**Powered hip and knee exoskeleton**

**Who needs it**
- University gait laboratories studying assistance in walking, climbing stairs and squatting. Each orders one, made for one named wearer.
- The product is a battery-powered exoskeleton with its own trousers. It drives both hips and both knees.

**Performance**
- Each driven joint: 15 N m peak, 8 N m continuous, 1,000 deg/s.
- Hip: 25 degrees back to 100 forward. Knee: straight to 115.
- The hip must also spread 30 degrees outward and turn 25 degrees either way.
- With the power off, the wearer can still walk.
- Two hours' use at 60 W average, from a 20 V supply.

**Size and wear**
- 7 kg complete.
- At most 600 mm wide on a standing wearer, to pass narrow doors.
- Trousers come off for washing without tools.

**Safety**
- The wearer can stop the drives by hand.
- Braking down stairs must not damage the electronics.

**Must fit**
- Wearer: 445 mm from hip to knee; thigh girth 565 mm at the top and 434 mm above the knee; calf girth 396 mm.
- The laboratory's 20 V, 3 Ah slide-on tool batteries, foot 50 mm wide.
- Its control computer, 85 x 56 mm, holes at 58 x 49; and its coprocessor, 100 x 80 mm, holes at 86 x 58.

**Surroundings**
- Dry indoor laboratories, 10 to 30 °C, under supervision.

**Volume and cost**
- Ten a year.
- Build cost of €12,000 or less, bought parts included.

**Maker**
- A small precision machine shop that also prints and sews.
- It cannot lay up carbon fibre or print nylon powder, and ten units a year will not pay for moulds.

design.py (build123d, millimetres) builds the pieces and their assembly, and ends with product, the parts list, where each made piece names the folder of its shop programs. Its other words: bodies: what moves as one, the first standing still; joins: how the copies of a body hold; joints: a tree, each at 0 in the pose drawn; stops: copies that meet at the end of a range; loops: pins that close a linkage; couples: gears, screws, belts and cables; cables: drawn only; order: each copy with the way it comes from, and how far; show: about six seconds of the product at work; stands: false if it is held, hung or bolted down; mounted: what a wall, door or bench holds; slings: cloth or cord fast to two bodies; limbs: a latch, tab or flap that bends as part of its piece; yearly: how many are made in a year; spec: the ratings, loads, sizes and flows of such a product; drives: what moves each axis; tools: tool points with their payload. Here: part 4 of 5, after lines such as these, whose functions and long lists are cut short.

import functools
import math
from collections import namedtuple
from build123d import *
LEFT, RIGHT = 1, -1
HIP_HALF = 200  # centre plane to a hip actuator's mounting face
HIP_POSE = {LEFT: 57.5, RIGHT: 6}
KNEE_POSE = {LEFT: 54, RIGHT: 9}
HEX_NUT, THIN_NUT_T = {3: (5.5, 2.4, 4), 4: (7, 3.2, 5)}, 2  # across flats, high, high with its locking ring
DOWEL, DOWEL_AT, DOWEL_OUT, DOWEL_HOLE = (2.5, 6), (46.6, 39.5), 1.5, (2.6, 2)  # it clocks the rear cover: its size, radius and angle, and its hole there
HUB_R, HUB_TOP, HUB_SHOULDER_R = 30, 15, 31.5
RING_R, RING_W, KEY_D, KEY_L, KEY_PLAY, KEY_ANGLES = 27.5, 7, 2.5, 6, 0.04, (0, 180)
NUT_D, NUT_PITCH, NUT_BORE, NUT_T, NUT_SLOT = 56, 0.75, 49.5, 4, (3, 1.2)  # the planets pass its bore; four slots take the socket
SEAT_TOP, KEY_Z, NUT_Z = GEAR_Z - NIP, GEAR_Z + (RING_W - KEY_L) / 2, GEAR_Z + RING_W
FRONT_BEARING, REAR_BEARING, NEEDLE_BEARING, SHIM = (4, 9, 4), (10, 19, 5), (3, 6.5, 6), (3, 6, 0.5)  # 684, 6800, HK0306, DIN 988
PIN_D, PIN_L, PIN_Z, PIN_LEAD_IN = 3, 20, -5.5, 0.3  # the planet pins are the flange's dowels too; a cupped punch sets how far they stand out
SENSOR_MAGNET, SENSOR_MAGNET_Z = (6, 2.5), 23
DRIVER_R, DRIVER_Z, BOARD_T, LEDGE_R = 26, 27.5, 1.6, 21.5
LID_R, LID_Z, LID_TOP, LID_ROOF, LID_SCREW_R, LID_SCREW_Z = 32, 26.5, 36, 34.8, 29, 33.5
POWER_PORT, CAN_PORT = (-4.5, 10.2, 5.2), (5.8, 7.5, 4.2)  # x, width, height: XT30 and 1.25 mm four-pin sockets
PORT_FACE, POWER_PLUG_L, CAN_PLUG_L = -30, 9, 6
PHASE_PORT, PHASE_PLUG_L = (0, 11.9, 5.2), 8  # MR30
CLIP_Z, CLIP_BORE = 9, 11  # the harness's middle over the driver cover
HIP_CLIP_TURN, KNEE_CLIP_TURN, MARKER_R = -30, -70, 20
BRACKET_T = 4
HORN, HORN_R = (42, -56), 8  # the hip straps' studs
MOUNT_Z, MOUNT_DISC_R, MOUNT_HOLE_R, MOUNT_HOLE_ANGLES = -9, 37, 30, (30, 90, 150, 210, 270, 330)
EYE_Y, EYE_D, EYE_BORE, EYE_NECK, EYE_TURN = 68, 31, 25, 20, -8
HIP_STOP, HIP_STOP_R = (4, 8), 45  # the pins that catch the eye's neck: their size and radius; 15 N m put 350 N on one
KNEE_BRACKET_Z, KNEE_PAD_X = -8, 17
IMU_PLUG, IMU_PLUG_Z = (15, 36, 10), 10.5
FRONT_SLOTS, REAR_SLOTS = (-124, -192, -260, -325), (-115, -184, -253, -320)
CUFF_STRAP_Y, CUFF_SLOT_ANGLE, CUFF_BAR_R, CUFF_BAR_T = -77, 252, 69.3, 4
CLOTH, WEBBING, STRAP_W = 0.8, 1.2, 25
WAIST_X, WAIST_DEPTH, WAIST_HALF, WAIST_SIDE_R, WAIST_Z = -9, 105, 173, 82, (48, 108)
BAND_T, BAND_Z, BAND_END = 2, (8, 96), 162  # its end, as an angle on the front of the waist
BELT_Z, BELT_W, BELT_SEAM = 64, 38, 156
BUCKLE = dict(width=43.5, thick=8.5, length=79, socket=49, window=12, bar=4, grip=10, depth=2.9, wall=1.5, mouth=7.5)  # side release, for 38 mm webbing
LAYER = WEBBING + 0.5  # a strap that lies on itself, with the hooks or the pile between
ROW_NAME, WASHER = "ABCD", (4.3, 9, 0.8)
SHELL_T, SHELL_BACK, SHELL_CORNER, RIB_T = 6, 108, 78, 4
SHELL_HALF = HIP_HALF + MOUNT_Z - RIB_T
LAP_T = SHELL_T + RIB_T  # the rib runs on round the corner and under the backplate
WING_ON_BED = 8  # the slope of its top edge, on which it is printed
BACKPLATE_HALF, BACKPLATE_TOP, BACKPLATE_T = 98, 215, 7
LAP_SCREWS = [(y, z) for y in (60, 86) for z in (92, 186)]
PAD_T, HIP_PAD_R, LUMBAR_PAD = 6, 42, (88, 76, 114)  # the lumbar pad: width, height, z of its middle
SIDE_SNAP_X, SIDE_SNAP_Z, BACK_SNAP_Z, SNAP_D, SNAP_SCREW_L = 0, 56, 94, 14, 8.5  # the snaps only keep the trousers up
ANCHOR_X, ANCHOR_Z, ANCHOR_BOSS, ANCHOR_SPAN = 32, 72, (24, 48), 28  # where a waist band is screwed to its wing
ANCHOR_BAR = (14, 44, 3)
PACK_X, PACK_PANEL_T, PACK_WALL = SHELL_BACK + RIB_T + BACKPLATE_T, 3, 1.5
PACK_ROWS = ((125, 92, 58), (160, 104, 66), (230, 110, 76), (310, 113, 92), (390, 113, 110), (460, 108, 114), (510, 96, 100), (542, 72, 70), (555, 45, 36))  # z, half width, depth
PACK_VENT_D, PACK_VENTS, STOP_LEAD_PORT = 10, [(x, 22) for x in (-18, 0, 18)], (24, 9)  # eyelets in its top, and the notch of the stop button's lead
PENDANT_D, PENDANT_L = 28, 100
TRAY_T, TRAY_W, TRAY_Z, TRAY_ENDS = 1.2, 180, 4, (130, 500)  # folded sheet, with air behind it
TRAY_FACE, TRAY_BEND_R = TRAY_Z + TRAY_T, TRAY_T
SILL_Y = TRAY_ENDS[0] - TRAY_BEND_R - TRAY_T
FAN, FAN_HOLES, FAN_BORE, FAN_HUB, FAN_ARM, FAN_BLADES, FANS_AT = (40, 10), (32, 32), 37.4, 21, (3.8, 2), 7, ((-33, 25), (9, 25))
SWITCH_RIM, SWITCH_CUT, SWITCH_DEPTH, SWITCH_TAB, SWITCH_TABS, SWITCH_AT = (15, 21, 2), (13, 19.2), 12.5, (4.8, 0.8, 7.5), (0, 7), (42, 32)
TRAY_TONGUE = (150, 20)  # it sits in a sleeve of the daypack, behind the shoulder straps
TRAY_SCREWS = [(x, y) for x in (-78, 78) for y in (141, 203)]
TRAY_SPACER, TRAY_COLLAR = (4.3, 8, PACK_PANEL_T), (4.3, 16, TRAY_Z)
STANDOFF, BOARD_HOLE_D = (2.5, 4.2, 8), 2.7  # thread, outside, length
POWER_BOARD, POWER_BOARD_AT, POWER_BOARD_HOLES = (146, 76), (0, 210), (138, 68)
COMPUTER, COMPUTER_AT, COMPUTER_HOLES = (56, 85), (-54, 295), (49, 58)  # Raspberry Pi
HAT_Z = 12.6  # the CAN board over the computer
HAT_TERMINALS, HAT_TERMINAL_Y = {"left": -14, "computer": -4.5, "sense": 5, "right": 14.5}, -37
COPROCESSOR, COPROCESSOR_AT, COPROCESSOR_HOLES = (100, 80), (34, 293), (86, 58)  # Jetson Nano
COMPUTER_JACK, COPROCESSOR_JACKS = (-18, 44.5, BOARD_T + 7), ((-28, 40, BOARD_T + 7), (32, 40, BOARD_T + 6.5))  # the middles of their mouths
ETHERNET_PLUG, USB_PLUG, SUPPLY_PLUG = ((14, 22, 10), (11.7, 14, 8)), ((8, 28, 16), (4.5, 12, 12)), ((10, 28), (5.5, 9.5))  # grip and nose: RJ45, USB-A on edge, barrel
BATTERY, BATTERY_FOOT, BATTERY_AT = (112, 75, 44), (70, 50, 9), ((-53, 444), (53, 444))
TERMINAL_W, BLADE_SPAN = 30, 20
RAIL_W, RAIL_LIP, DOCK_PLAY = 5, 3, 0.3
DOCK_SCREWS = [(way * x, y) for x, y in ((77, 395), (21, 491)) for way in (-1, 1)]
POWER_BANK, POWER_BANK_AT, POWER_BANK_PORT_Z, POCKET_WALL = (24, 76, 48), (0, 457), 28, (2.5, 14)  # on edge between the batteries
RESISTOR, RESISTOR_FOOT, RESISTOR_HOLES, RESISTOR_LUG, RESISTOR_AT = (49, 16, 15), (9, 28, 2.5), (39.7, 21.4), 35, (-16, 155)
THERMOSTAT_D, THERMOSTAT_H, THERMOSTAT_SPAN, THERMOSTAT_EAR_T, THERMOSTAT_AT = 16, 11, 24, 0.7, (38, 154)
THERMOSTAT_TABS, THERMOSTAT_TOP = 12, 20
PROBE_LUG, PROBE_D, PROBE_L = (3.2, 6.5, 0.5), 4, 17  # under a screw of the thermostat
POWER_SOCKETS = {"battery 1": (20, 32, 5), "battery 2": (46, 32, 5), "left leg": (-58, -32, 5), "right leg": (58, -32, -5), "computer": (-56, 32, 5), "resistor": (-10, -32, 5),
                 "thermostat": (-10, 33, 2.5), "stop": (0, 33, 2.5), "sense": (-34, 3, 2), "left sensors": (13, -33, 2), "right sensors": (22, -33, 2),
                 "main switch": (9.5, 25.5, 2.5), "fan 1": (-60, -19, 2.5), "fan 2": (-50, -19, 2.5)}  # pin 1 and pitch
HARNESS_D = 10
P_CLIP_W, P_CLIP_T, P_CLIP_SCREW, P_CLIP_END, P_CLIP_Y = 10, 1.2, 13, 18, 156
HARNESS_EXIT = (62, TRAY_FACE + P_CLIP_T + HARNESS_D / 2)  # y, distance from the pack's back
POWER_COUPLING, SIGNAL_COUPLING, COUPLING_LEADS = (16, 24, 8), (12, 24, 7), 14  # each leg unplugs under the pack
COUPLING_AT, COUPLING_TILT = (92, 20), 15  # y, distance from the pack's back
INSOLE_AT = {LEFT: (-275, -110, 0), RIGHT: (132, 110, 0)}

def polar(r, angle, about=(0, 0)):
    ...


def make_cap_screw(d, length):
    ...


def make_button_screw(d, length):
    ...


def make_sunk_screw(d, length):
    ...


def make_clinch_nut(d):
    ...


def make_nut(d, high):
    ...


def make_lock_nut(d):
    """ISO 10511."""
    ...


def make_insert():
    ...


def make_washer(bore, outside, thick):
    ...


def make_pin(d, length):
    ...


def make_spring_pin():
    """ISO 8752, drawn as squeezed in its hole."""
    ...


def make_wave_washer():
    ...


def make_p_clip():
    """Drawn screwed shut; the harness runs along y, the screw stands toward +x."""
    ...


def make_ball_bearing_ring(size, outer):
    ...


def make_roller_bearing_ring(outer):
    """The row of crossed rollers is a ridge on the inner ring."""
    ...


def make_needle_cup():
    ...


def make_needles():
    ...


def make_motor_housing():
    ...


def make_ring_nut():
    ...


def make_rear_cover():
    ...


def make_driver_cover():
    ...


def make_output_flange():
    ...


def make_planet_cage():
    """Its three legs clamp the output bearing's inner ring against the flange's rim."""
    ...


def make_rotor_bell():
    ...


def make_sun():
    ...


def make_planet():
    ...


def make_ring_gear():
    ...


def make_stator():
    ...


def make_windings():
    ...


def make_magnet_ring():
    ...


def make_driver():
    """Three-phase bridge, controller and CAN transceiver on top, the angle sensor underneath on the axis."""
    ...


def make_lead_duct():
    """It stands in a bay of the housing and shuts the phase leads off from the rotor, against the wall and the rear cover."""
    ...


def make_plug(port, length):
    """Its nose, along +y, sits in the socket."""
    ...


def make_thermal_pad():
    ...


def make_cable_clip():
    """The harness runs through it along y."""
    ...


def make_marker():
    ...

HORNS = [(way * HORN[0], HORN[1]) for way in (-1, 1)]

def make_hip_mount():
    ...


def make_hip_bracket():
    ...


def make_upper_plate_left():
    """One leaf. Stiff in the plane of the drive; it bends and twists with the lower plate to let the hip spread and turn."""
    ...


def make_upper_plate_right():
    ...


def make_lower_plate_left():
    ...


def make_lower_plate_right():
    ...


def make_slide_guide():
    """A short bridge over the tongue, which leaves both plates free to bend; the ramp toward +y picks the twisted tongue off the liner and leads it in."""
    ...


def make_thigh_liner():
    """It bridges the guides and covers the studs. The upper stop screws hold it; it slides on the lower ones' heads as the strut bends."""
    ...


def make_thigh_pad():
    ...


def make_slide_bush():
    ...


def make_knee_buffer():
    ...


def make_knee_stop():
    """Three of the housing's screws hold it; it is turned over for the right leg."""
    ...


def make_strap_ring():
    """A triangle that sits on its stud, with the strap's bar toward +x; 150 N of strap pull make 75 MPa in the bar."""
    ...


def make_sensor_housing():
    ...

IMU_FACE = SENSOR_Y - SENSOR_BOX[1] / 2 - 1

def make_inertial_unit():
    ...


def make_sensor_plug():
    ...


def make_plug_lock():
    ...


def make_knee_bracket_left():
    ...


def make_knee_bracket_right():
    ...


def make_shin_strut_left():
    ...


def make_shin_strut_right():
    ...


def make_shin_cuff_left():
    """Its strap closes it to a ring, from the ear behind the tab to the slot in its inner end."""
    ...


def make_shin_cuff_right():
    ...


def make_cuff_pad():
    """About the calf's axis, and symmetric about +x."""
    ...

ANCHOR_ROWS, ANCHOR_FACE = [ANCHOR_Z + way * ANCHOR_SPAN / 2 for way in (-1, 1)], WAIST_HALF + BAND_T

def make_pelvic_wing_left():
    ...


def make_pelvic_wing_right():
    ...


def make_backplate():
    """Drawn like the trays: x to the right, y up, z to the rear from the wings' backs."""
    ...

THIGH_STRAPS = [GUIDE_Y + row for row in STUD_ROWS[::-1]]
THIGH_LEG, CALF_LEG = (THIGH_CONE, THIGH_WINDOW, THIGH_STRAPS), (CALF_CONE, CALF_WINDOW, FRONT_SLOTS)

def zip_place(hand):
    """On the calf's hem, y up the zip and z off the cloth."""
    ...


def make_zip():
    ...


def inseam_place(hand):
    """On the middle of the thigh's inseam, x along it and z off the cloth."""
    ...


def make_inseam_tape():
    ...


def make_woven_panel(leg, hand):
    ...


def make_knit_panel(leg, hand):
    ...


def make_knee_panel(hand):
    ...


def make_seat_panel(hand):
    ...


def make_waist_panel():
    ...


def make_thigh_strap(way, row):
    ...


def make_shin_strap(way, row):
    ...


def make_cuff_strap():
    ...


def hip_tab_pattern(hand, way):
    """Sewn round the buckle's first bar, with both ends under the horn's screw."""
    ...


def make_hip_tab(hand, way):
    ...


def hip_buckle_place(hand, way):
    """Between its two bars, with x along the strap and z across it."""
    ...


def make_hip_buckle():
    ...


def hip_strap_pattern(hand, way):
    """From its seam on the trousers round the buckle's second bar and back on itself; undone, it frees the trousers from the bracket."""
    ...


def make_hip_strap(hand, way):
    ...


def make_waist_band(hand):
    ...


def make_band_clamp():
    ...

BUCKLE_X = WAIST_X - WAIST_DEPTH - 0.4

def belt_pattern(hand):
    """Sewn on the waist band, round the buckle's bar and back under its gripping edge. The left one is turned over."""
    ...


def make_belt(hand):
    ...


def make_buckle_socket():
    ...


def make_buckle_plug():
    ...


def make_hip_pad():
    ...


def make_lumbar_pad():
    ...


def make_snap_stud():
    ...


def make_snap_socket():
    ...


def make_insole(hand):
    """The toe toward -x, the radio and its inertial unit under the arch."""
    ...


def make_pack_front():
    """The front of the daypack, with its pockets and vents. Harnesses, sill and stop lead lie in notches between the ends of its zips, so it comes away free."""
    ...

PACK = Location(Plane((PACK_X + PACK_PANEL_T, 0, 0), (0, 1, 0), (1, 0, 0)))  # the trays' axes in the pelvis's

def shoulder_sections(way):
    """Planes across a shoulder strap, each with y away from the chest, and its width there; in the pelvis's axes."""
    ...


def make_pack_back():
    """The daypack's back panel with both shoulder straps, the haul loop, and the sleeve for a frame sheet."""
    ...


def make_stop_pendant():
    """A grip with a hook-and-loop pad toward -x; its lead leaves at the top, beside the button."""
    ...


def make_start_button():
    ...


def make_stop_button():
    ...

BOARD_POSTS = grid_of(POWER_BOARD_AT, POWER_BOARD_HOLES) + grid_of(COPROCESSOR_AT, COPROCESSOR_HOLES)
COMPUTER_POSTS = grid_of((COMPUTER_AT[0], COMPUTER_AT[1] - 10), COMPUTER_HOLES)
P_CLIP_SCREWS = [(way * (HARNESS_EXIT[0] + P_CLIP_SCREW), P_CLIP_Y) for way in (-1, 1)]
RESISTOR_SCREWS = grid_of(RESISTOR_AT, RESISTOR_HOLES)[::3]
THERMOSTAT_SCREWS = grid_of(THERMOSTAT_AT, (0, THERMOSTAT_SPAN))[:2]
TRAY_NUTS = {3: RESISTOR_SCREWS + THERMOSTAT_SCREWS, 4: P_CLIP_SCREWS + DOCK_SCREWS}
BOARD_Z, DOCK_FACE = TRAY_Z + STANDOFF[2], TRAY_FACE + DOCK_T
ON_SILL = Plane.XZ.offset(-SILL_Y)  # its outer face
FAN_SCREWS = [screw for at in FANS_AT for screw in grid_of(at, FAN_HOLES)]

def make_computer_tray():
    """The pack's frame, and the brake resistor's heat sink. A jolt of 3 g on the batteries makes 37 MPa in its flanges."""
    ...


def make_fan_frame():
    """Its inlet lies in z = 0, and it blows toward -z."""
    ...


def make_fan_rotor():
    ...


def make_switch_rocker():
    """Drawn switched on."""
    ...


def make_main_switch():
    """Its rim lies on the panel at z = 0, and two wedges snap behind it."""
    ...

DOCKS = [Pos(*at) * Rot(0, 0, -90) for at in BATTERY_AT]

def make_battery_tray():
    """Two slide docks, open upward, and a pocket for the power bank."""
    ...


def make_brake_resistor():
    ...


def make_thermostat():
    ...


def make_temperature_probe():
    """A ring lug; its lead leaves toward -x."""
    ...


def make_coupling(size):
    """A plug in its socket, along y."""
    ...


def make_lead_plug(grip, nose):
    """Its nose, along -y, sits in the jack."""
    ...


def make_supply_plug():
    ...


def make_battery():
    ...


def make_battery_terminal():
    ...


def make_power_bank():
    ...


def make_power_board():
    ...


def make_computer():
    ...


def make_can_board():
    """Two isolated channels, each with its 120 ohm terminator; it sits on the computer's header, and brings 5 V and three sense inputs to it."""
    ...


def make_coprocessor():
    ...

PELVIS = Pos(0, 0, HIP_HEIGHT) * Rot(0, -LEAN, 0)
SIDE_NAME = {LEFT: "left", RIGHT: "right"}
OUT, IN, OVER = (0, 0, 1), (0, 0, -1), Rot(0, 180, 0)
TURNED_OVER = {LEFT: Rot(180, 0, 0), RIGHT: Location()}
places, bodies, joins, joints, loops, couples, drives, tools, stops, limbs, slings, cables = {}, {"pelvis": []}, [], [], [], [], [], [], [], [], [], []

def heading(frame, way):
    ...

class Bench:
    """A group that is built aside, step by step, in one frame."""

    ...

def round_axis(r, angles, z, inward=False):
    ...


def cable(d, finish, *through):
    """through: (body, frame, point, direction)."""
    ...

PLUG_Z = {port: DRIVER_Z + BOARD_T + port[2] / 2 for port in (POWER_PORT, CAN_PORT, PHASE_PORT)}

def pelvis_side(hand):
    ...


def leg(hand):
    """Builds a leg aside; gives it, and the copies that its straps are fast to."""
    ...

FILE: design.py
def trouser_leg(bench, hand, waist, fast, frames):
    """Sews one leg of the trousers to the waist, and threads its straps."""
    side, (thigh, knee, shin, face) = SIDE_NAME[hand], frames
    hip, lower, shank = (f"{side} {link}" for link in ("hip", "thigh", "shin"))
    upright = Rot(0, 0, 90 - hand * 90) * Rot(90, 0, 0)

    def sew(piece, body, place, *others):
        name = bench.put(piece, body, place, in_place="threaded")
        joins.extend([name, other, "sew"] for other in others)
        return name

    woven = sew(f"Thigh woven panel {side}", lower, thigh)
    sew(f"Thigh knit panel {side}", lower, thigh, woven)
    sew("Inseam tape", lower, thigh * inseam_place(hand), woven)
    calf = sew(f"Calf woven panel {side}", shank, shin)
    sew(f"Calf knit panel {side}", shank, shin, calf)
    sew("Calf zip", shank, shin * zip_place(hand), calf)
    slings.append([sew(f"Seat panel {side}", "pelvis", pelvis_side(hand), waist, woven), "pelvis", lower])
    slings.append([sew(f"Knee panel {side}", lower, knee, woven, calf), lower, shank])
    for way, edge, slots in ((-1, "Front", FRONT_SLOTS), (1, "Rear", REAR_SLOTS)):
        for row, y in enumerate(THIGH_STRAPS):
            joins.append([sew(f"{edge} thigh strap {ROW_NAME[row]}", lower, thigh * Pos(0, y) * upright, woven), fast[way, row], "tie"])
        for row, y in enumerate(slots):
            joins.append([sew(f"{edge} shin strap {ROW_NAME[row]}", shank, face * Pos(0, y) * upright, calf), fast["strut"], "tie"])
        horn = thigh * Pos(0, HORN[1]) * upright
        # The ring hangs between the limp tab and the limp strap; it lies on the trousers and goes with them
        ring = bench.put("Hip strap buckle", lower, horn * hip_buckle_place(hand, way), way=heading(thigh, (hand * way, 0, 1)))
        slings.append([sew(f"{edge} hip tab {side}", hip, horn * hip_tab_pattern(hand, way)[0]), hip, lower])
        joins.append([sew(f"{edge} hip strap {side}", lower, horn * hip_strap_pattern(hand, way)[0], woven), ring, "tie"])
    joins.append([sew("Cuff strap", shank, shin * Pos(0, CUFF_STRAP_Y) * upright), fast["cuff"], "tie"])
    bench.put("Washer M4", hip, *[thigh * Pos(x, y, LAYER + WEBBING) for x, y in HORNS], way=heading(thigh, OUT))
    bench.put("Button screw M4x8", hip, *[thigh * Pos(x, y, LAYER + WEBBING + WASHER[2]) for x, y in HORNS], way=heading(thigh, OUT))


JACK_MOUTHS = [Vector(*COMPUTER_AT, BOARD_Z) + COMPUTER_JACK, *[Vector(*COPROCESSOR_AT, BOARD_Z) + mouth for mouth in COPROCESSOR_JACKS],
               Vector(*POWER_BANK_AT, DOCK_FACE) + (0, -POWER_BANK[1] / 2, POWER_BANK_PORT_Z)]


def pack():
    """The backplate with the daypack and all that rides in it."""
    def level(points, z):
        return [Pos(x, y, z) for x, y in points]

    bench, plate = Bench("pack", PELVIS * PACK), Pos(0, 0, -PACK_PANEL_T - BACKPLATE_T)
    backplate = bench.put("Backplate", "pelvis", plate)
    laps = [(way * x, y) for x, y in LAP_SCREWS for way in (-1, 1)]
    bench.put("Threaded insert", "pelvis", *[plate * Pos(x, y) * OVER for x, y in laps], way=IN, joined=(backplate, "press"))
    bench.put("Threaded insert", "pelvis", *level(TRAY_SCREWS, -PACK_PANEL_T), joined=(backplate, "press"))
    for side in SIDE_NAME.values():
        bench.put(f"Pelvic wing {side}", "pelvis", PACK.inverse() * Rot(0, -WING_ON_BED, 0), way=IN)
    bench.put("Countersunk screw M4x16", "pelvis", *[plate * Pos(x, y, -LAP_T) * OVER for x, y in laps], way=IN)
    panel = bench.put("Daypack back", "pelvis", way=(0, 1, 0), travel=200)
    bench.put("Tray spacer", "pelvis", *level(TRAY_SCREWS, -PACK_PANEL_T))  # the screws clamp through these, not through the cloth
    frame = Bench("pack frame", bench.frame)
    base = frame.put("Computer tray", "pelvis", Pos(0, 0, TRAY_Z))
    frame.put("Standoff", "pelvis", *level(BOARD_POSTS + COMPUTER_POSTS, TRAY_Z), way=IN, joined=(base, "press"))
    for size, nuts in TRAY_NUTS.items():
        frame.put(f"Clinch nut M{size}", "pelvis", *[spot * OVER for spot in level(nuts, TRAY_Z)], way=IN, joined=(base, "press"))
    sill = Pos(0, 0, TRAY_Z) * ON_SILL.location
    for at in FANS_AT:
        frame.put("Fan frame", "pelvis", sill * Pos(*at, -TRAY_T))
        frame.put("Fan rotor", "pelvis", sill * Pos(*at, -TRAY_T), with_last=True)
    frame.put("Button screw M3x16", "pelvis", *[sill * spot for spot in level(FAN_SCREWS, 0)], way=(0, -1, 0))
    frame.put("Lock nut M3", "pelvis", *[sill * spot * OVER for spot in level(FAN_SCREWS, -TRAY_T - FAN[1])], way=(0, 1, 0), travel=20)
    bench.take(frame, path=[(0, -TRAY_TONGUE[1], 0), (0, 0, 40)])
    for way in (-1, 1):
        bench.put("Tray collar", "pelvis", *level([at for at in TRAY_SCREWS if way * at[0] > 0], 0), way=(way, 0, 0))
    bench.put("Button screw M4x14", "pelvis", *level(TRAY_SCREWS, TRAY_FACE))
    tray = bench.put("Battery tray", "pelvis", Pos(0, 0, TRAY_FACE))
    bench.put("Button screw M4x8", "pelvis", *level(DOCK_SCREWS, DOCK_FACE))
    bench.put("Brake resistor", "pelvis", Pos(*RESISTOR_AT, TRAY_FACE))
    bench.put("Button screw M3x6", "pelvis", *level(RESISTOR_SCREWS, TRAY_FACE + RESISTOR_FOOT[2]))
    bench.put("Thermostat", "pelvis", Pos(*THERMOSTAT_AT, TRAY_FACE))
    ears = level(THERMOSTAT_SCREWS, TRAY_FACE + THERMOSTAT_EAR_T)
    bench.put("Temperature probe", "pelvis", ears[1])
    bench.put("Button screw M3x5", "pelvis", ears[0], ears[1] * Pos(0, 0, PROBE_LUG[2]))
    bench.put("Main switch", "pelvis", sill * Pos(*SWITCH_AT), way=(0, -1, 0), joined=(base, "snap"))
    bench.put("Main switch rocker", "pelvis", sill * Pos(*SWITCH_AT), with_last=True)
    bench.put("Power board", "pelvis", Pos(*POWER_BOARD_AT, BOARD_Z))
    computer = bench.put("Computer", "pelvis", Pos(*COMPUTER_AT, BOARD_Z))
    coprocessor = bench.put("Coprocessor", "pelvis", Pos(*COPROCESSOR_AT, BOARD_Z))
    bench.put("Board screw", "pelvis", *level(BOARD_POSTS, BOARD_Z + BOARD_T))
    bench.put("Board spacer", "pelvis", *level(COMPUTER_POSTS, BOARD_Z + BOARD_T))
    bench.put("CAN board", "pelvis", Pos(*COMPUTER_AT, BOARD_Z))
    bench.put("Long board screw", "pelvis", *level(COMPUTER_POSTS, BOARD_Z + HAT_Z + BOARD_T))
    bench.put("Harness clip", "pelvis", *[Pos(way * HARNESS_EXIT[0], P_CLIP_Y, TRAY_FACE) * Rot(0, 0, 90 - way * 90) for way in (-1, 1)])
    bench.put("Washer M4", "pelvis", *level(P_CLIP_SCREWS, TRAY_FACE + 2 * P_CLIP_T))
    bench.put("Button screw M4x8", "pelvis", *level(P_CLIP_SCREWS, TRAY_FACE + 2 * P_CLIP_T + WASHER[2]))
    bank = bench.put("Power bank", "pelvis", Pos(*POWER_BANK_AT, DOCK_FACE), joined=(tray, "glue"))  # hook-and-loop tape
    for piece, mouth, unit, way in zip(("Ethernet plug", "Ethernet plug", "Supply plug", "USB plug"), JACK_MOUTHS, (computer, coprocessor, coprocessor, bank), (1, 1, 1, -1)):
        bench.put(piece, "pelvis", Pos(mouth) * Rot(0, 0, 90 - way * 90), way=(0, way, 0), travel=20, joined=(unit, "press"))  # plugged by hand
    bench.put("Battery terminal", "pelvis", *[dock * Pos(BATTERY_FOOT[0] / 2, 0, DOCK_FACE) for dock in DOCKS], joined=(tray, "glue"))
    bench.put("Battery", "pelvis", *[dock * Pos(0, 0, DOCK_FACE) for dock in DOCKS], way=(0, 1, 0), travel=180, joined=(tray, "snap"))
    bench.put("Daypack front", "pelvis", travel=80)  # its zips are drawn without teeth
    return bench, panel


def pendant_place():
    """On the chest, on the right shoulder strap."""
    across, width = list(shoulder_sections(1))[12]
    return PELVIS * Location(Plane(across.from_local_coords((0, width / 20 + PENDANT_D / 2 + 5.6, -12)), across.y_dir, -across.z_dir))


def exoskeleton():
    whole = Bench("exoskeleton", Location())
    back, panel = pack()
    whole.take(back)
    inner, legs, sockets = SHELL_HALF - SHELL_T, {}, {}
    for hand, side in SIDE_NAME.items():
        bench, *legs[hand] = leg(hand)
        lining, inward = pelvis_side(hand) * Pos(0, 0, inner - HIP_HALF), (0, hand, 0)
        whole.take(bench, (0, -hand, 0), 60)
        whole.put("Countersunk screw M4x14", "pelvis", *[lining * Rot(0, 0, hand * EYE_TURN) * spot for spot in round_axis(MOUNT_HOLE_R, MOUNT_HOLE_ANGLES, 0, True)], way=inward)
        whole.put("Hip pad", "pelvis", lining * OVER, way=inward, joined=(f"Pelvic wing {side}-1", "glue"))  # hook-and-loop tape
        snap = lining * Pos(hand * SIDE_SNAP_X, SIDE_SNAP_Z, -BAND_T) * OVER
        stud = whole.put("Snap stud", "pelvis", snap, way=inward)
        sockets[hand] = whole.put("Snap socket", "pelvis", snap, way=inward, joined=(stud, "snap"))
        anchors = [pelvis_side(hand) * Pos(hand * ANCHOR_X, z, ANCHOR_FACE - HIP_HALF) * OVER for z in (ANCHOR_Z, *ANCHOR_ROWS)]
        whole.put("Threaded insert", "pelvis", *anchors[1:], way=inward, joined=(f"Pelvic wing {side}-1", "press"))
        whole.put(f"Waist band {side}", "pelvis", PELVIS * TURNED_OVER[hand], in_place="threaded")
        whole.put("Band clamp", "pelvis", anchors[0] * Pos(0, 0, BAND_T), way=inward)
        whole.put("Countersunk screw M4x12", "pelvis", *[spot * Pos(0, 0, BAND_T + ANCHOR_BAR[2]) for spot in anchors[1:]], way=inward)
    lining, forward = PELVIS * PACK * Pos(0, 0, -PACK_PANEL_T - BACKPLATE_T - LAP_T) * OVER, heading(PELVIS, (-1, 0, 0))
    whole.put("Lumbar pad", "pelvis", lining * Pos(0, LUMBAR_PAD[2]), way=forward, joined=("Backplate-1", "glue"))  # hook-and-loop tape
    stud = whole.put("Snap stud", "pelvis", lining * Pos(0, BACK_SNAP_Z), way=forward)
    socket = whole.put("Snap socket", "pelvis", lining * Pos(0, BACK_SNAP_Z), way=forward, joined=(stud, "snap"))
    whole.put("Stop pendant", "pelvis", pendant_place(), way=forward, joined=(panel, "glue"))  # hook-and-loop tape
    whole.put("Stop button", "pelvis", pendant_place(), with_last=True)
    whole.put("Start button", "pelvis", pendant_place(), with_last=True)

    waist = whole.put("Waist panel", "pelvis", PELVIS * Pos(0, 0, sum(WAIST_Z) / 2), in_place="threaded", joined=(socket, "sew"))
    buckle = PELVIS * Pos(BUCKLE_X, BUCKLE["socket"] - BUCKLE["length"] / 2, BELT_Z) * Rot(0, -90, 0)
    halves = {LEFT: whole.put("Buckle socket", "pelvis", buckle * Rot(0, 0, -90), way=forward), RIGHT: whole.put("Buckle plug", "pelvis", buckle * Rot(0, 0, 90), with_last=True)}
    for hand, side in SIDE_NAME.items():
        trouser_leg(whole, hand, waist, *legs[hand])
        belt = whole.put(f"Belt {side}", "pelvis", PELVIS * Pos(0, 0, BELT_Z) * TURNED_OVER[hand] * belt_pattern(hand)[0], in_place="threaded", joined=(f"Waist band {side}-1", "sew"))
        joins.extend([[waist, sockets[hand], "sew"], [belt, halves[hand], "tie"]])
        harness(hand, *legs[hand][1][:3])
        for piece, z in COUPLINGS.items():
            whole.put(piece, "pelvis", coupling_place(hand) * Pos(0, 0, z), way=heading(PELVIS, (1, 0, 0)))
        whole.put(f"Insole {side}", f"{side} insole", Pos(*INSOLE_AT[hand]), way=(0, -hand, 0))
        joints.append({"name": f"{side} insole", "type": "slide", "on": "pelvis", "moves": f"{side} insole", "at": INSOLE_AT[hand], "axis": OUT, "range": [0, 30], "loose": True})
    pack_wiring()
    return whole.groups + whole.steps


HARNESS_END = P_CLIP_Y + P_CLIP_W / 2 + 1
COUPLINGS = {"Signal coupling": -SIGNAL_COUPLING[2] / 2 - 0.3, "Power coupling": POWER_COUPLING[2] / 2 + 0.3}


def coupling_place(hand):
    """Between a harness's two couplings, with y up the harness."""
    return PELVIS * PACK * Pos(-hand * HARNESS_EXIT[0], *COUPLING_AT) * Rot(-COUPLING_TILT, 0, 0)


def harness(hand, thigh, knee, shin):
    """The spiral-wrapped bundle of one leg, and the leads that leave it."""
    hip, upper, lower, shank = (f"{SIDE_NAME[hand]} {link}" for link in ("hip", "upper thigh", "thigh", "shin"))
    clip, down = LID_TOP + CLIP_Z, (0, -1, 0)

    def on_leg(body, frame, at, way):
        return body, frame, (hand * at[0], *at[1:]), (hand * way[0], *way[1:])

    def on_pelvis(at, way):
        return "pelvis", PELVIS, (at[0], -hand * at[1], at[2]), (way[0], -hand * way[1], way[2])

    port = (PACK_X + PACK_PANEL_T + HARNESS_EXIT[1], HARNESS_EXIT[0], PACK_ROWS[0][0])
    hip_branch, knee_branch = (hip, thigh, (-27, -92, 30)), (lower, knee, (62, 22, 45))
    pair, half = coupling_place(hand), POWER_COUPLING[1] / 2
    cable(HARNESS_D, "black plastic", on_pelvis((*port[:2], HARNESS_END), IN), on_pelvis((*port[:2], TRAY_ENDS[0] + 4), IN), ("pelvis", pair, (0, half + COUPLING_LEADS, 0), down))
    for d, colours, z in zip((2, 2.4), (("white", "grey"), ("red", "black")), COUPLINGS.values()):
        for colour, x in zip(colours, (-1.3 * d, 1.3 * d)):
            for way in (-1, 1):
                cable(d, f"{colour} plastic", ("pelvis", pair, (x, way * half, z), (0, way, 0)), ("pelvis", pair, (x / 2, way * (half + COUPLING_LEADS), z / 2), (0, way, 0)))
    cable(HARNESS_D, "black plastic",
          ("pelvis", pair, (0, -half - COUPLING_LEADS, 0), down), on_pelvis((156, 66, 15), (-0.1, 0, -1)),
          on_pelvis((118, 88, -85), (-0.4, 0.45, -1)), on_pelvis((82, 165, -130), (-0.2, 1, 0)), on_pelvis((72, 236, -84), (0, 0.5, 1)),
          on_leg(hip, thigh, (56, 29, clip + 2), (-1, 0.1, 0)), on_leg(hip, thigh, (0, 0, clip), (*polar(1, HIP_CLIP_TURN - 90), 0)),
          on_leg(*hip_branch, (-0.15, -1, -0.15)), on_leg(upper, thigh, (-28, -145, 24), (0.2, -1, 0)), on_leg(upper, thigh, (0, -186, 26), (0.8, -0.65, 0.1)),
          on_leg(lower, thigh, (72, -250, 38), (0.55, -0.85, 0.1)), on_leg(lower, thigh, (98, -345, 44), down),
          on_leg(*knee_branch, (-0.85, -0.5, 0)), on_leg(lower, knee, (0, 0, clip), (*polar(1, KNEE_CLIP_TURN - 90), 0)))
    leads = [(2.4, "red plastic", POWER_PORT, -2.5, POWER_PLUG_L), (2.4, "black plastic", POWER_PORT, 2.5, POWER_PLUG_L), (2, "white plastic", CAN_PORT, 0, CAN_PLUG_L)]
    for d, finish, socket, aside, length in leads:
        x, y, z = socket[0] + aside, PORT_FACE - length, PLUG_Z[socket]
        cable(d, finish, (hip, thigh, (x, y, z), down), on_leg(*hip_branch, (-0.6, -1, 0)))
        cable(d, finish, (lower, knee, (-x, -y, z), (0, 1, 0)), on_leg(lower, knee, (18, 58 + hand * x, z + 5), (1, 0, 0.1)), on_leg(lower, knee, (84, 46, 45), (1, 0.3, 0)))
    tail = IMU_FACE - IMU_PLUG[1]
    cable(3, "grey plastic", on_leg(hip, thigh, (0, tail, IMU_PLUG_Z), down), on_leg(hip, thigh, (-6, tail - 11, 20), (-0.5, 0, 0.85)),
          on_leg(hip, thigh, (-12, tail, 29.5), (0, 1, 0)), on_leg(*hip_branch, (-0.3, 1, 0)))
    level = KNEE_BRACKET_Z + BRACKET_T + IMU_PLUG_Z
    cable(3, "grey plastic", on_leg(shank, shin, (KNEE_PAD_X, tail, level), down), on_leg(shank, shin, (KNEE_PAD_X, tail - 11, level + 11), OUT),
          on_leg(shank, shin, (KNEE_PAD_X, tail, level + 22), (0, 1, 0)), on_leg(shank, shin, (KNEE_PAD_X + 4, -75, 30), (0.3, 1, 0.1)),
          on_leg(shank, shin, (40, -38, 48), (0.1, 1, 0.2)), on_leg(lower, knee, (14, 5, clip + 3), (-1, 0, -0.3)))


def pack_wiring():
    # The leads' plugs on the power board are not drawn
    tray, pendant, up, down = PELVIS * PACK, pendant_place(), (0, 1, 0), (0, -1, 0)
    top, low, high = BOARD_Z + BOARD_T, 38, 46

    def run(d, finish, *through):
        cable(d, finish, *[("pelvis", tray, at, way) for at, way in through])

    def pad(socket, pin):
        x, y, pitch = POWER_SOCKETS[socket]
        return Vector(POWER_BOARD_AT[0] + x + pitch * pin, POWER_BOARD_AT[1] + y, top)

    def terminal(name, aside=0):
        return Vector(COMPUTER_AT[0] + HAT_TERMINALS[name] + aside, COMPUTER_AT[1] + HAT_TERMINAL_Y - 4, top + HAT_Z + 4.5)

    def arch(d, finish, start, leaves, end, enters, z):
        """One bow over the boards, with its crown at this height."""
        middle, span = (start + end) / 2, end - start
        run(d, finish, (start, leaves), ((middle.X, middle.Y, z), (span.X, span.Y, 0)), (end, enters))

    ports = {side: Vector(-hand * HARNESS_EXIT[0], HARNESS_END, HARNESS_EXIT[1]) for hand, side in SIDE_NAME.items()}
    for pin, finish in enumerate(("black plastic", "red plastic")):
        way = 2 * pin - 1
        for k, (x, y) in enumerate(BATTERY_AT, 1):
            lane, foot, end = x + way * BLADE_SPAN / 2, y - BATTERY[0] / 2, pad(f"battery {k}", pin)
            run(2.4, finish, ((lane, y - BATTERY_FOOT[0] / 2 - 2 * RAIL_W, DOCK_FACE + 4), down), ((lane, foot + 2, DOCK_FACE + 4), down), ((lane, foot - 7, DOCK_FACE + 13), OUT),
                ((lane, foot - 30, high), down), ((end.X, end.Y + 30, high), down), (end, IN))
        for side, port in ports.items():
            arch(2.4, finish, pad(f"{side} leg", pin), OUT, port, (0, -0.3, -1), 28)
        arch(1.6, finish, pad("computer", pin), (0, -0.4, 1), terminal("computer", 2 * way), up, 30)
        arch(1.6, "white plastic", pad("resistor", pin), OUT, Vector(*RESISTOR_AT, TRAY_FACE) + (way * RESISTOR_LUG, 0, RESISTOR[2] / 2), IN, 32)
        arch(1.4, "blue plastic", pad("thermostat", pin), OUT, Vector(*THERMOSTAT_AT, TRAY_FACE) + (way * THERMOSTAT_TABS / 2, 0, THERMOSTAT_TOP), IN, high)
        tab = Vector(SWITCH_AT[0], SILL_Y + SWITCH_DEPTH + SWITCH_TAB[2], TRAY_Z + SWITCH_AT[1] + SWITCH_TABS[pin])
        arch(1.4, "brown plastic", tab, (0, 1, 0.3), pad("main switch", pin), IN, high + 4)
        for k, (x, z) in enumerate(FANS_AT, 1):
            arch(1.2, finish, Vector(x + 0.7 * way, SILL_Y + TRAY_T + FAN[1], TRAY_Z + z + FAN_BORE / 2), up, pad(f"fan {k}", pin), IN, high + 2)
    probe = Vector(*THERMOSTAT_SCREWS[1], TRAY_FACE + THERMOSTAT_EAR_T) + (-PROBE_L, 0, (PROBE_D + PROBE_LUG[2]) / 2)
    run(2, "black plastic", (probe, (-1, 0, 0)), (probe + (-8, 0, 9), OUT), ((-15, 205, high + 6), (-0.7, 1, 0)), (terminal("sense", 2.5), up))
    arch(2, "grey plastic", pad("sense", 1), (0, -0.4, 1), terminal("sense"), up, 30)
    for side, port in ports.items():
        arch(2, "white plastic", terminal(side), down, port, (0, -0.5, -1), low + 4)
        arch(2, "grey plastic", pad(f"{side} sensors", 0.5), OUT, port, (0, -0.5, -1), low)
    first, second, supply, bank = (mouth + (0, reach, 0) for mouth, reach in zip(JACK_MOUTHS, (ETHERNET_PLUG[0][1], ETHERNET_PLUG[0][1], SUPPLY_PLUG[0][1], -USB_PLUG[0][1])))
    run(4, "#e0b020 plastic", (first, up), (first + (13, 13, 0), (1, 0, 0)), ((second.X - 19, first.Y + 13, first.Z), (1, 0, 0)), (second, down))
    run(3, "black plastic", (bank, down), (bank + (18, -18, 0), (1, 0, 0)), (supply + (-12, 12, 0), (1, 0, 0)), (supply, down))
    over, (x, z) = [(PELVIS * across.location, (0, 6, 0), IN) for across, _ in list(shoulder_sections(1))[9:3:-2]], STOP_LEAD_PORT
    cable(3.5, "grey plastic", ("pelvis", pendant, (-PENDANT_D / 2 - 2, 0, -2), OUT), *[("pelvis", *spot) for spot in over],
          *[("pelvis", tray, at, way) for at, way in (((36, 580, -10), (-0.5, 0, 1)), ((x, PACK_ROWS[-1][0], z), down), ((58, 518, 13), (1, -0.4, 0)), ((85, 506, 19), (1, -0.8, 0)),
                                                      ((96, 478, 20), down), ((97, 290, 30), down), ((66, 250, 52), (-1, 0, 0)), ((30, 246, 52), (-1, -0.1, 0)), (pad("stop", 1), IN))])


order = exoskeleton()


def copies(piece, shape):
    return [place * shape for place in places[piece]]


if __name__ == "__main__":
    assembly = Compound(children=[
        *copies("Motor housing", make_motor_housing()),  # Motor housing
        *copies("Rear cover", make_rear_cover()),  # Rear cover
        *copies("Driver cover", make_driver_cover()),  # Driver cover
        *copies("Output flange", make_output_flange()),  # Output flange
        *copies("Planet cage", make_planet_cage()),  # Planet cage

        *copies("Rotor bell", make_rotor_bell()),  # Rotor bell
        *copies("Sun gear", make_sun()),  # Sun gear
        *copies("Planet gear", make_planet()),  # Planet gear
        *copies("Ring gear", make_ring_gear()),  # Ring gear
        *copies("Ring nut", make_ring_nut()),  # Ring nut
        *copies("Lead duct", make_lead_duct()),  # Lead duct
        *copies("Hip mount", make_hip_mount()),  # Hip mount
        *copies("Hip bracket", make_hip_bracket()),  # Hip bracket
        *copies("Slide guide", make_slide_guide()),  # Slide guide
        *copies("Slide bush", make_slide_bush()),  # Slide bush
        *copies("Knee stop", make_knee_stop()),  # Knee stop
        *copies("Knee buffer", make_knee_buffer()),  # Knee buffer
        *copies("Strap ring", make_strap_ring()),  # Strap ring
        *copies("Sensor housing", make_sensor_housing()),  # Sensor housing
        *copies("Backplate", make_backplate()),  # Backplate
        *copies("Band clamp", make_band_clamp()),  # Band clamp
        *copies("Computer tray", make_computer_tray()),  # Computer tray
        *copies("Battery tray", make_battery_tray()),  # Battery tray
        *copies("Power board", make_power_board()),  # Power board
        *copies("Cuff pad", make_cuff_pad()),  # Cuff pad
        *copies("Thigh liner", make_thigh_liner()),  # Thigh liner
        *copies("Thigh pad", make_thigh_pad()),  # Thigh pad
        *copies("Hip pad", make_hip_pad()),  # Hip pad
        *copies("Lumbar pad", make_lumbar_pad()),  # Lumbar pad
        *copies("Waist panel", make_waist_panel()),  # Waist panel
        *copies("Inseam tape", make_inseam_tape()),  # Inseam tape
        *copies("Cuff strap", make_cuff_strap()),  # Cuff strap
        *copies("Pelvic wing left", make_pelvic_wing_left()),  # Pelvic wing left
        *copies("Upper thigh plate left", make_upper_plate_left()),  # Upper thigh plate left
        *copies("Lower thigh plate left", make_lower_plate_left()),  # Lower thigh plate left
        *copies("Knee bracket left", make_knee_bracket_left()),  # Knee bracket left
        *copies("Shin strut left", make_shin_strut_left()),  # Shin strut left
        *copies("Shin cuff left", make_shin_cuff_left()),  # Shin cuff left
        *copies("Waist band left", make_waist_band(LEFT)),  # Waist band left
        *copies("Belt left", make_belt(LEFT)),  # Belt left
        *copies("Thigh woven panel left", make_woven_panel(THIGH_LEG, LEFT)),  # Thigh woven panel left
        *copies("Thigh knit panel left", make_knit_panel(THIGH_LEG, LEFT)),  # Thigh knit panel left
        *copies("Calf woven panel left", make_woven_panel(CALF_LEG, LEFT)),  # Calf woven panel left
        *copies("Calf knit panel left", make_knit_panel(CALF_LEG, LEFT)),  # Calf knit panel left
        *copies("Seat panel left", make_seat_panel(LEFT)),  # Seat panel left
        *copies("Knee panel left", make_knee_panel(LEFT)),  # Knee panel left
        *copies("Front hip strap left", make_hip_strap(LEFT, -1)),  # Front hip strap left
        *copies("Rear hip strap left", make_hip_strap(LEFT, 1)),  # Rear hip strap left
        *copies("Front hip tab left", make_hip_tab(LEFT, -1)),  # Front hip tab left
        *copies("Rear hip tab left", make_hip_tab(LEFT, 1)),  # Rear hip tab left
        *copies("Pelvic wing right", make_pelvic_wing_right()),  # Pelvic wing right
        *copies("Upper thigh plate right", make_upper_plate_right()),  # Upper thigh plate right
        *copies("Lower thigh plate right", make_lower_plate_right()),  # Lower thigh plate right
        *copies("Knee bracket right", make_knee_bracket_right()),  # Knee bracket right
        *copies("Shin strut right", make_shin_strut_right()),  # Shin strut right
        *copies("Shin cuff right", make_shin_cuff_right()),  # Shin cuff right
        *copies("Waist band right", make_waist_band(RIGHT)),  # Waist band right
        *copies("Belt right", make_belt(RIGHT)),  # Belt right
        *copies("Thigh woven panel right", make_woven_panel(THIGH_LEG, RIGHT)),  # Thigh woven panel right
        *copies("Thigh knit panel right", make_knit_panel(THIGH_LEG, RIGHT)),  # Thigh knit panel right
        *copies("Calf woven panel right", make_woven_panel(CALF_LEG, RIGHT)),  # Calf woven panel right
        *copies("Calf knit panel right", make_knit_panel(CALF_LEG, RIGHT)),  # Calf knit panel right
        *copies("Seat panel right", make_seat_panel(RIGHT)),  # Seat panel right
        *copies("Knee panel right", make_knee_panel(RIGHT)),  # Knee panel right
        *copies("Front hip strap right", make_hip_strap(RIGHT, -1)),  # Front hip strap right
        *copies("Rear hip strap right", make_hip_strap(RIGHT, 1)),  # Rear hip strap right
        *copies("Front hip tab right", make_hip_tab(RIGHT, -1)),  # Front hip tab right
        *copies("Rear hip tab right", make_hip_tab(RIGHT, 1)),  # Rear hip tab right
        *copies("Front thigh strap A", make_thigh_strap(-1, 0)),  # Front thigh strap A
        *copies("Front thigh strap B", make_thigh_strap(-1, 1)),  # Front thigh strap B
        *copies("Front thigh strap C", make_thigh_strap(-1, 2)),  # Front thigh strap C
        *copies("Front shin strap A", make_shin_strap(-1, 0)),  # Front shin strap A
        *copies("Front shin strap B", make_shin_strap(-1, 1)),  # Front shin strap B
        *copies("Front shin strap C", make_shin_strap(-1, 2)),  # Front shin strap C
        *copies("Front shin strap D", make_shin_strap(-1, 3)),  # Front shin strap D
        *copies("Rear thigh strap A", make_thigh_strap(1, 0)),  # Rear thigh strap A
        *copies("Rear thigh strap B", make_thigh_strap(1, 1)),  # Rear thigh strap B
        *copies("Rear thigh strap C", make_thigh_strap(1, 2)),  # Rear thigh strap C
        *copies("Rear shin strap A", make_shin_strap(1, 0)),  # Rear shin strap A
        *copies("Rear shin strap B", make_shin_strap(1, 1)),  # Rear shin strap B
        *copies("Rear shin strap C", make_shin_strap(1, 2)),  # Rear shin strap C
        *copies("Rear shin strap D", make_shin_strap(1, 3)),  # Rear shin strap D
        *copies("Stator", make_stator()),  # Stator
        *copies("Windings", make_windings()),  # Windings
        *copies("Magnet ring", make_magnet_ring()),  # Magnet ring
        *copies("Output bearing outer ring", make_roller_bearing_ring(True)),  # Output bearing outer ring
        *copies("Output bearing inner ring", make_roller_bearing_ring(False)),  # Output bearing inner ring
        *copies("Front bearing outer ring", make_ball_bearing_ring(FRONT_BEARING, True)),  # Front bearing outer ring
        *copies("Front bearing inner ring", make_ball_bearing_ring(FRONT_BEARING, False)),  # Front bearing inner ring
        *copies("Rear bearing outer ring", make_ball_bearing_ring(REAR_BEARING, True)),  # Rear bearing outer ring
        *copies("Rear bearing inner ring", make_ball_bearing_ring(REAR_BEARING, False)),  # Rear bearing inner ring
        *copies("Needle bearing cup", make_needle_cup()),  # Needle bearing cup
        *copies("Needle bearing needles", make_needles()),  # Needle bearing needles
        *copies("Planet pin", make_pin(PIN_D, PIN_L)),  # Planet pin
        *copies("Planet shim", make_washer(*SHIM)),  # Planet shim
        *copies("Ring gear key", make_pin(KEY_D, KEY_L)),  # Ring gear key
        *copies("Sun pin", make_spring_pin()),  # Sun pin
        *copies("Cover dowel", make_pin(*DOWEL)),  # Cover dowel
        *copies("Hip stop pin", make_pin(*HIP_STOP)),  # Hip stop pin
        *copies("Wave washer", make_wave_washer()),  # Wave washer
        *copies("Encoder magnet", make_pin(*SENSOR_MAGNET)),  # Encoder magnet
        *copies("Motor driver", make_driver()),  # Motor driver
        *copies("Thermal pad", make_thermal_pad()),  # Thermal pad
        *copies("Power plug", make_plug(POWER_PORT, POWER_PLUG_L)),  # Power plug
        *copies("CAN plug", make_plug(CAN_PORT, CAN_PLUG_L)),  # CAN plug
        *copies("Phase plug", make_plug(PHASE_PORT, PHASE_PLUG_L)),  # Phase plug
        *copies("Cable clip", make_cable_clip()),  # Cable clip
        *copies("Marker", make_marker()),  # Marker
        *copies("Inertial unit", make_inertial_unit()),  # Inertial unit
        *copies("Sensor plug", make_sensor_plug()),  # Sensor plug
        *copies("Sensor plug lock", make_plug_lock()),  # Sensor plug lock
        *copies("Case screw", make_cap_screw(2, 6)),  # Case screw
        *copies("Driver screw", make_cap_screw(2, 5)),  # Driver screw
        *copies("Driver cover screw", make_cap_screw(2, 10)),  # Driver cover screw
        *copies("Cage screw", make_sunk_screw(3, 16)),  # Cage screw
        *copies("Countersunk screw M3x8", make_sunk_screw(3, 8)),  # Countersunk screw M3x8
        *copies("Countersunk screw M4x12", make_sunk_screw(4, 12)),  # Countersunk screw M4x12
        *copies("Countersunk screw M4x14", make_sunk_screw(4, 14)),  # Countersunk screw M4x14
        *copies("Countersunk screw M4x16", make_sunk_screw(4, 16)),  # Countersunk screw M4x16
        *copies("Countersunk screw M4x18", make_sunk_screw(4, 18)),  # Countersunk screw M4x18
        *copies("Button screw M3x5", make_button_screw(3, 5)),  # Button screw M3x5
        *copies("Button screw M3x6", make_button_screw(3, 6)),  # Button screw M3x6
        *copies("Button screw M3x8", make_button_screw(3, 8)),  # Button screw M3x8
        *copies("Button screw M3x10", make_button_screw(3, 10)),  # Button screw M3x10
        *copies("Button screw M3x14", make_button_screw(3, 14)),  # Button screw M3x14
        *copies("Button screw M3x16", make_button_screw(3, 16)),  # Button screw M3x16
        *copies("Button screw M4x8", make_button_screw(4, 8)),  # Button screw M4x8
        *copies("Button screw M4x14", make_button_screw(4, 14)),  # Button screw M4x14
        *copies("Lock nut", make_lock_nut(4)),  # Lock nut
        *copies("Lock nut M3", make_lock_nut(3)),  # Lock nut M3
        *copies("Thin nut", make_nut(4, THIN_NUT_T)),  # Thin nut
        *copies("Washer M4", make_washer(*WASHER)),  # Washer M4
        *copies("Threaded insert", make_insert()),  # Threaded insert
        *copies("Clinch nut M3", make_clinch_nut(3)),  # Clinch nut M3
        *copies("Clinch nut M4", make_clinch_nut(4)),  # Clinch nut M4
        *copies("Standoff", make_washer(*STANDOFF)),  # Standoff
        *copies("Board screw", make_cap_screw(2.5, 6)),  # Board screw
        *copies("Long board screw", make_cap_screw(2.5, 20)),  # Long board screw
        *copies("Snap stud", make_snap_stud()),  # Snap stud
        *copies("Snap socket", make_snap_socket()),  # Snap socket
        *copies("Buckle socket", make_buckle_socket()),  # Buckle socket
        *copies("Buckle plug", make_buckle_plug()),  # Buckle plug
        *copies("Daypack back", make_pack_back()),  # Daypack back
        *copies("Daypack front", make_pack_front()),  # Daypack front
        *copies("Stop pendant", make_stop_pendant()),  # Stop pendant
        *copies("Stop button", make_stop_button()),  # Stop button
        *copies("Start button", make_start_button()),  # Start button
        *copies("Battery", make_battery()),  # Battery
        *copies("Battery terminal", make_battery_terminal()),  # Battery terminal
        *copies("Power bank", make_power_bank()),  # Power bank
        *copies("Computer", make_computer()),  # Computer
        *copies("CAN board", make_can_board()),  # CAN board
        *copies("Coprocessor", make_coprocessor()),  # Coprocessor
        *copies("Ethernet plug", make_lead_plug(*ETHERNET_PLUG)),  # Ethernet plug
        *copies("Supply plug", make_supply_plug()),  # Supply plug
        *copies("USB plug", make_lead_plug(*USB_PLUG)),  # USB plug
        *copies("Brake resistor", make_brake_resistor()),  # Brake resistor
        *copies("Thermostat", make_thermostat()),  # Thermostat
        *copies("Temperature probe", make_temperature_probe()),  # Temperature probe
        *copies("Fan frame", make_fan_frame()),  # Fan frame
        *copies("Fan rotor", make_fan_rotor()),  # Fan rotor
        *copies("Main switch", make_main_switch()),  # Main switch
        *copies("Main switch rocker", make_switch_rocker()),  # Main switch rocker
        *copies("Power coupling", make_coupling(POWER_COUPLING)),  # Power coupling
        *copies("Signal coupling", make_coupling(SIGNAL_COUPLING)),  # Signal coupling
        *copies("Insole left", make_insole(LEFT)),  # Insole left
        *copies("Insole right", make_insole(RIGHT)),  # Insole right
        *copies("Calf zip", make_zip()),  # Calf zip
        *copies("Hip strap buckle", make_hip_buckle()),  # Hip strap buckle
        *copies("Board spacer", make_washer(BOARD_HOLE_D, 5, HAT_Z - BOARD_T)),  # Board spacer
        *copies("Tray spacer", make_washer(*TRAY_SPACER)),  # Tray spacer
        *copies("Tray collar", make_washer(*TRAY_COLLAR)),  # Tray collar
        *copies("Harness clip", make_p_clip()),  # Harness clip
    ])


def made(piece, material, finish, **more):
    return {piece: {"folder": piece.lower().replace(" ", "_"), "material": material, "finish": finish, **more}}


def nut_thread(male, z0, z1):
    return [{"male": male, "d": NUT_D, "pitch": NUT_PITCH, "from": [0, 0, z0], "to": [0, 0, z1]}]


def bought(name, material, finish, grams, **more):
    return {"bought": name, "material": material, "finish": finish, "grams": grams, **more}


def stance(hand, hip, knee, spread, twist, slide):
    side = SIDE_NAME[hand]
    return {f"{side} hip": hip - HIP_POSE[hand], f"{side} knee": knee - KNEE_POSE[hand], f"{side} hip spread": spread, f"{side} hip twist": twist,
            f"{side} thigh slide": slide}


STAIRS_AND_SQUAT = [
    ((25, 20, 0, 0, 0), (35, 85, 0, 0, 6), 0.7),
    ((-10, 5, -2, 0, -8), (62, 65, 2, 0, 10), 0.7),
    ((35, 85, 0, 0, 6), (25, 20, 0, 0, 0), 0.7),
    ((62, 65, 2, 0, 10), (-10, 5, -2, 0, -8), 0.7),
    ((15, 5, 0, 0, 0), (15, 5, 0, 0, 0), 0.7),
    ((78, 100, 6, 3, 12), (78, 100, 6, 3, 12), 1.3),
    ((HIP_POSE[LEFT], KNEE_POSE[LEFT], 0, 0, 0), (HIP_POSE[RIGHT], KNEE_POSE[RIGHT], 0, 0, 0), 1.2),
]
ALLOY, SHEET_ALLOY, GEAR_STEEL = "aluminium 7075-T6", "aluminium 5052-H32", "case-hardening steel 16MnCr5"
HOT_PLASTIC, LINER_SHEET, BUFFER_RUBBER = "ASA", "ABS", "rubber NBR"  # the rubber has 90 Shore A
SPRING_STEEL = "stainless spring steel 301"
SPRING_TEMPER = "super full hard ASTM A666"
NYLON = "PETG"
ANODISED, SHELL_LOOK, CUFF_LOOK, STRUT_LOOK = "#1b1a18 anodised", "#8e9090 plastic", "#6c7272 plastic", "#565550 plastic"
KNIT, BLACK_CLOTH, BAND_LOOK = "#7db0e0 fabric", "#15161b fabric", "#5c6660 fabric"
GREY_WEBBING, BLACK_WEBBING, NAVY_WEBBING = "#586470 fabric", "#26292c fabric", "#232a3c fabric"
MOTOR = "frameless outer-rotor brushless motor 80 x 8, 36 slots, 42 magnets, 24 V, 100 rpm/V, 1 N m, 2 N m peak"
OUTPUT_BEARING = "slim crossed roller bearing 40 x 51 x 5, 2.5 kN static"
NEEDLES = "drawn cup needle bearing HK0306, 3 x 6.5 x 6"
SENSOR_PLUG = "sealed four-pin sensor plug with secondary lock"
BELT_BUCKLE = "belt buckle with side release, two slots in each half, for 38 mm webbing"
DAYPACK = "daypack 8 l with shoulder straps, a frame sleeve and a front that zips off"
PACK_FAN = "axial fan 40 x 40 x 10, 5 V 0.9 W, 11 m3/h"
ROCKER_SWITCH = "KCD1 snap-in rocker switch for a 1.2 panel, on-off, 6 A at 24 V"
STOP_SWITCH = "pendant with latching stop button, 1 NC, and start button, 1 NO, 30 V 3 A"

product = {
    "name": "Powered hip and knee exoskeleton",
    "yearly": 10,
    "pieces": {
        **made("Motor housing", ALLOY, ANODISED, threads=nut_thread(False, HUB_TOP, NUT_Z)),
        **made("Rear cover", ALLOY, ANODISED),
        **made("Driver cover", ALLOY, ANODISED),
        **made("Output flange", ALLOY, "aluminium"),
        **made("Planet cage", ALLOY, "aluminium"),
        **made("Rotor bell", ALLOY, "aluminium"),
        **made("Sun gear", GEAR_STEEL, "steel"),
        **made("Planet gear", GEAR_STEEL, "steel"),
        **made("Ring gear", "alloy steel 42CrMo4", "steel"),
        **made("Ring nut", ALLOY, "aluminium", threads=nut_thread(True, 0, NUT_T)),
        **made("Lead duct", HOT_PLASTIC, "black plastic"),
        **made("Hip mount", ALLOY, ANODISED),
        **made("Hip bracket", ALLOY, ANODISED),
        **made("Slide guide", "acetal (POM)", "black plastic"),
        **made("Slide bush", "stainless steel 303", "stainless steel"),
        **made("Knee stop", ALLOY, ANODISED),
        **made("Knee buffer", BUFFER_RUBBER, "black rubber"),
        **made("Strap ring", ALLOY, ANODISED),
        **made("Sensor housing", NYLON, "black plastic"),
        **made("Backplate", NYLON, SHELL_LOOK),
        **made("Band clamp", ALLOY, ANODISED),
        **made("Computer tray", SHEET_ALLOY, "aluminium"),
        **made("Battery tray", NYLON, SHELL_LOOK),
        **made("Power board", "FR4", "green"),
        **made("Cuff pad", "foam", BLACK_CLOTH),
        **made("Thigh liner", LINER_SHEET, "black plastic"),
        **made("Thigh pad", "foam", BLACK_CLOTH),
        **made("Hip pad", "foam", BLACK_CLOTH),
        **made("Lumbar pad", "foam", BLACK_CLOTH),
        **made("Waist panel", "fabric", KNIT),
        **made("Inseam tape", "fabric", GREY_WEBBING),
        **made("Cuff strap", "fabric", BLACK_WEBBING),
        **made("Pelvic wing left", NYLON, SHELL_LOOK),
        **made("Upper thigh plate left", SPRING_STEEL, "blackened steel"),
        **made("Lower thigh plate left", SPRING_STEEL, "blackened steel"),
        **made("Knee bracket left", ALLOY, ANODISED),
        **made("Shin strut left", NYLON, STRUT_LOOK),
        **made("Shin cuff left", NYLON, CUFF_LOOK),
        **made("Waist band left", "fabric", BAND_LOOK),
        **made("Belt left", "fabric", BLACK_WEBBING),
        **made("Thigh woven panel left", "fabric", BLACK_CLOTH),
        **made("Thigh knit panel left", "fabric", KNIT),
        **made("Calf woven panel left", "fabric", BLACK_CLOTH),
        **made("Calf knit panel left", "fabric", KNIT),
        **made("Seat panel left", "fabric", KNIT),
        **made("Knee panel left", "fabric", KNIT),
        **made("Front hip strap left", "fabric", NAVY_WEBBING),
        **made("Rear hip strap left", "fabric", NAVY_WEBBING),
        **made("Front hip tab left", "fabric", BLACK_WEBBING),
        **made("Rear hip tab left", "fabric", BLACK_WEBBING),
        **made("Pelvic wing right", NYLON, SHELL_LOOK),
        **made("Upper thigh plate right", SPRING_STEEL, "blackened steel"),
        **made("Lower thigh plate right", SPRING_STEEL, "blackened steel"),
        **made("Knee bracket right", ALLOY, ANODISED),
        **made("Shin strut right", NYLON, STRUT_LOOK),
        **made("Shin cuff right", NYLON, CUFF_LOOK),
        **made("Waist band right", "fabric", BAND_LOOK),
        **made("Belt right", "fabric", BLACK_WEBBING),
        **made("Thigh woven panel right", "fabric", BLACK_CLOTH),
        **made("Thigh knit panel right", "fabric", KNIT),
        **made("Calf woven panel right", "fabric", BLACK_CLOTH),
        **made("Calf knit panel right", "fabric", KNIT),
        **made("Seat panel right", "fabric", KNIT),
        **made("Knee panel right", "fabric", KNIT),
        **made("Front hip strap right", "fabric", NAVY_WEBBING),
        **made("Rear hip strap right", "fabric", NAVY_WEBBING),
        **made("Front hip tab right", "fabric", BLACK_WEBBING),
        **made("Rear hip tab right", "fabric", BLACK_WEBBING),
        **made("Front thigh strap A", "fabric", GREY_WEBBING),
        **made("Front thigh strap B", "fabric", GREY_WEBBING),
        **made("Front thigh strap C", "fabric", GREY_WEBBING),
        **made("Front shin strap A", "fabric", BLACK_WEBBING),
        **made("Front shin strap B", "fabric", BLACK_WEBBING),
        **made("Front shin strap C", "fabric", BLACK_WEBBING),
        **made("Front shin strap D", "fabric", BLACK_WEBBING),
        **made("Rear thigh strap A", "fabric", BLACK_WEBBING),
        **made("Rear thigh strap B", "fabric", BLACK_WEBBING),
        **made("Rear thigh strap C", "fabric", BLACK_WEBBING),
        **made("Rear shin strap A", "fabric", BLACK_WEBBING),
        **made("Rear shin strap B", "fabric", BLACK_WEBBING),
        **made("Rear shin strap C", "fabric", BLACK_WEBBING),
        **made("Rear shin strap D", "fabric", BLACK_WEBBING),
        "Stator": bought(MOTOR, "laminated silicon steel", "steel", 76),
        "Windings": bought(MOTOR, "copper", "copper", 42),
        "Magnet ring": bought(MOTOR, "steel ring with neodymium magnets", "nickel", 55),
        "Output bearing outer ring": bought(OUTPUT_BEARING, "bearing steel", "ground steel", 15),
        "Output bearing inner ring": bought(OUTPUT_BEARING, "bearing steel", "ground steel", 12),
        "Front bearing outer ring": {"bought": "BEARING 684", "finish": "steel"},
        "Front bearing inner ring": {"bought": "BEARING 684", "finish": "steel"},
        "Rear bearing outer ring": {"bought": "BEARING 6800", "finish": "steel"},
        "Rear bearing inner ring": {"bought": "BEARING 6800", "finish": "steel"},
        "Needle bearing cup": bought(NEEDLES, "case-hardened sheet steel", "bright steel", 0.5),
        "Needle bearing needles": bought(NEEDLES, "bearing steel", "bright steel", 0.4),
        "Planet pin": bought("hardened dowel pin 3 m6 x 20, steel, ISO 8734", "hardened steel, 60 HRC", "ground steel", 1.1),
        "Planet shim": bought("shim ring 3 x 6 x 0.5, steel, DIN 988", "steel", "steel", 0.08),
        "Ring gear key": {"bought": "ISO2338 2.5x6", "finish": "steel"},
        "Sun pin": bought("slotted spring pin ISO 8752 2 x 10, heavy duty, 2.82 kN", "spring steel", "blackened steel", 0.15, flexible=True),
        "Cover dowel": {"bought": "ISO2338 2.5x6", "finish": "steel"},
        "Hip stop pin": {"bought": "ISO2338 4x8", "finish": "steel"},
        "Wave washer": bought("wave spring washer for bearing 626, 18.6 x 15.3 x 0.25, 25 N", "spring steel", "bright steel", 0.17, flexible=True),
        "Encoder magnet": bought("disc magnet 6 x 2.5, N35H, diametrically magnetised", "neodymium", "nickel", 0.53),
        "Motor driver": bought("brushless servo driver board 12 to 30 V, 30 A peak, CAN, with 14-bit magnetic encoder", "FR4", "green", 14),
        "Thermal pad": bought("self-adhesive thermal gap pad 20 x 6 x 6, drawn as squeezed", "silicone", "#8fa8c8 rubber", 1.1),
        "Power plug": bought("XT30 power plug, 30 A", "pa6", "#e8b414 plastic", 1.5),
        "CAN plug": bought("four-pin 1.25 mm CAN plug", "pa6", "white plastic", 0.3),
        "Phase plug": bought("MR30 three-pole motor plug, 30 A", "pa6", "#e8b414 plastic", 1.5),
        "Cable clip": bought("self-adhesive cable tie mount 19 x 19 with its tie", "pa6", "white plastic", 1.3),
        "Marker": bought("self-adhesive motion-capture marker 18 mm", "pa6", "#e4e6fa plastic", 0.6),
        "Inertial unit": bought("six-axis inertial sensor with CAN, 5 to 32 V 0.4 W", "aluminium", "#2a62c4 paint", 18),
        "Sensor plug": bought(SENSOR_PLUG, "pa6", "black plastic", 6),
        "Sensor plug lock": bought(SENSOR_PLUG, "pa6", "red plastic", 0.2),
        "Case screw": {"bought": "ISO4762 M2x6", "finish": "blackened steel"},
        "Driver screw": {"bought": "ISO4762 M2x5", "finish": "blackened steel"},
        "Driver cover screw": {"bought": "ISO4762 M2x10", "finish": "blackened steel"},
        "Cage screw": {"bought": "ISO10642 M3x16", "finish": "stainless steel"},
        "Countersunk screw M3x8": {"bought": "ISO10642 M3x8", "finish": "stainless steel"},
        "Countersunk screw M4x12": {"bought": "ISO10642 M4x12", "finish": "stainless steel"},
        "Countersunk screw M4x14": {"bought": "ISO10642 M4x14", "finish": "stainless steel"},
        "Countersunk screw M4x16": {"bought": "ISO10642 M4x16", "finish": "stainless steel"},
        "Countersunk screw M4x18": {"bought": "ISO10642 M4x18", "finish": "stainless steel"},
        "Button screw M3x5": {"bought": "ISO7380 M3x5", "finish": "stainless steel"},
        "Button screw M3x6": {"bought": "ISO7380 M3x6", "finish": "stainless steel"},
        "Button screw M3x8": {"bought": "ISO7380 M3x8", "finish": "stainless steel"},
        "Button screw M3x10": {"bought": "ISO7380 M3x10", "finish": "stainless steel"},
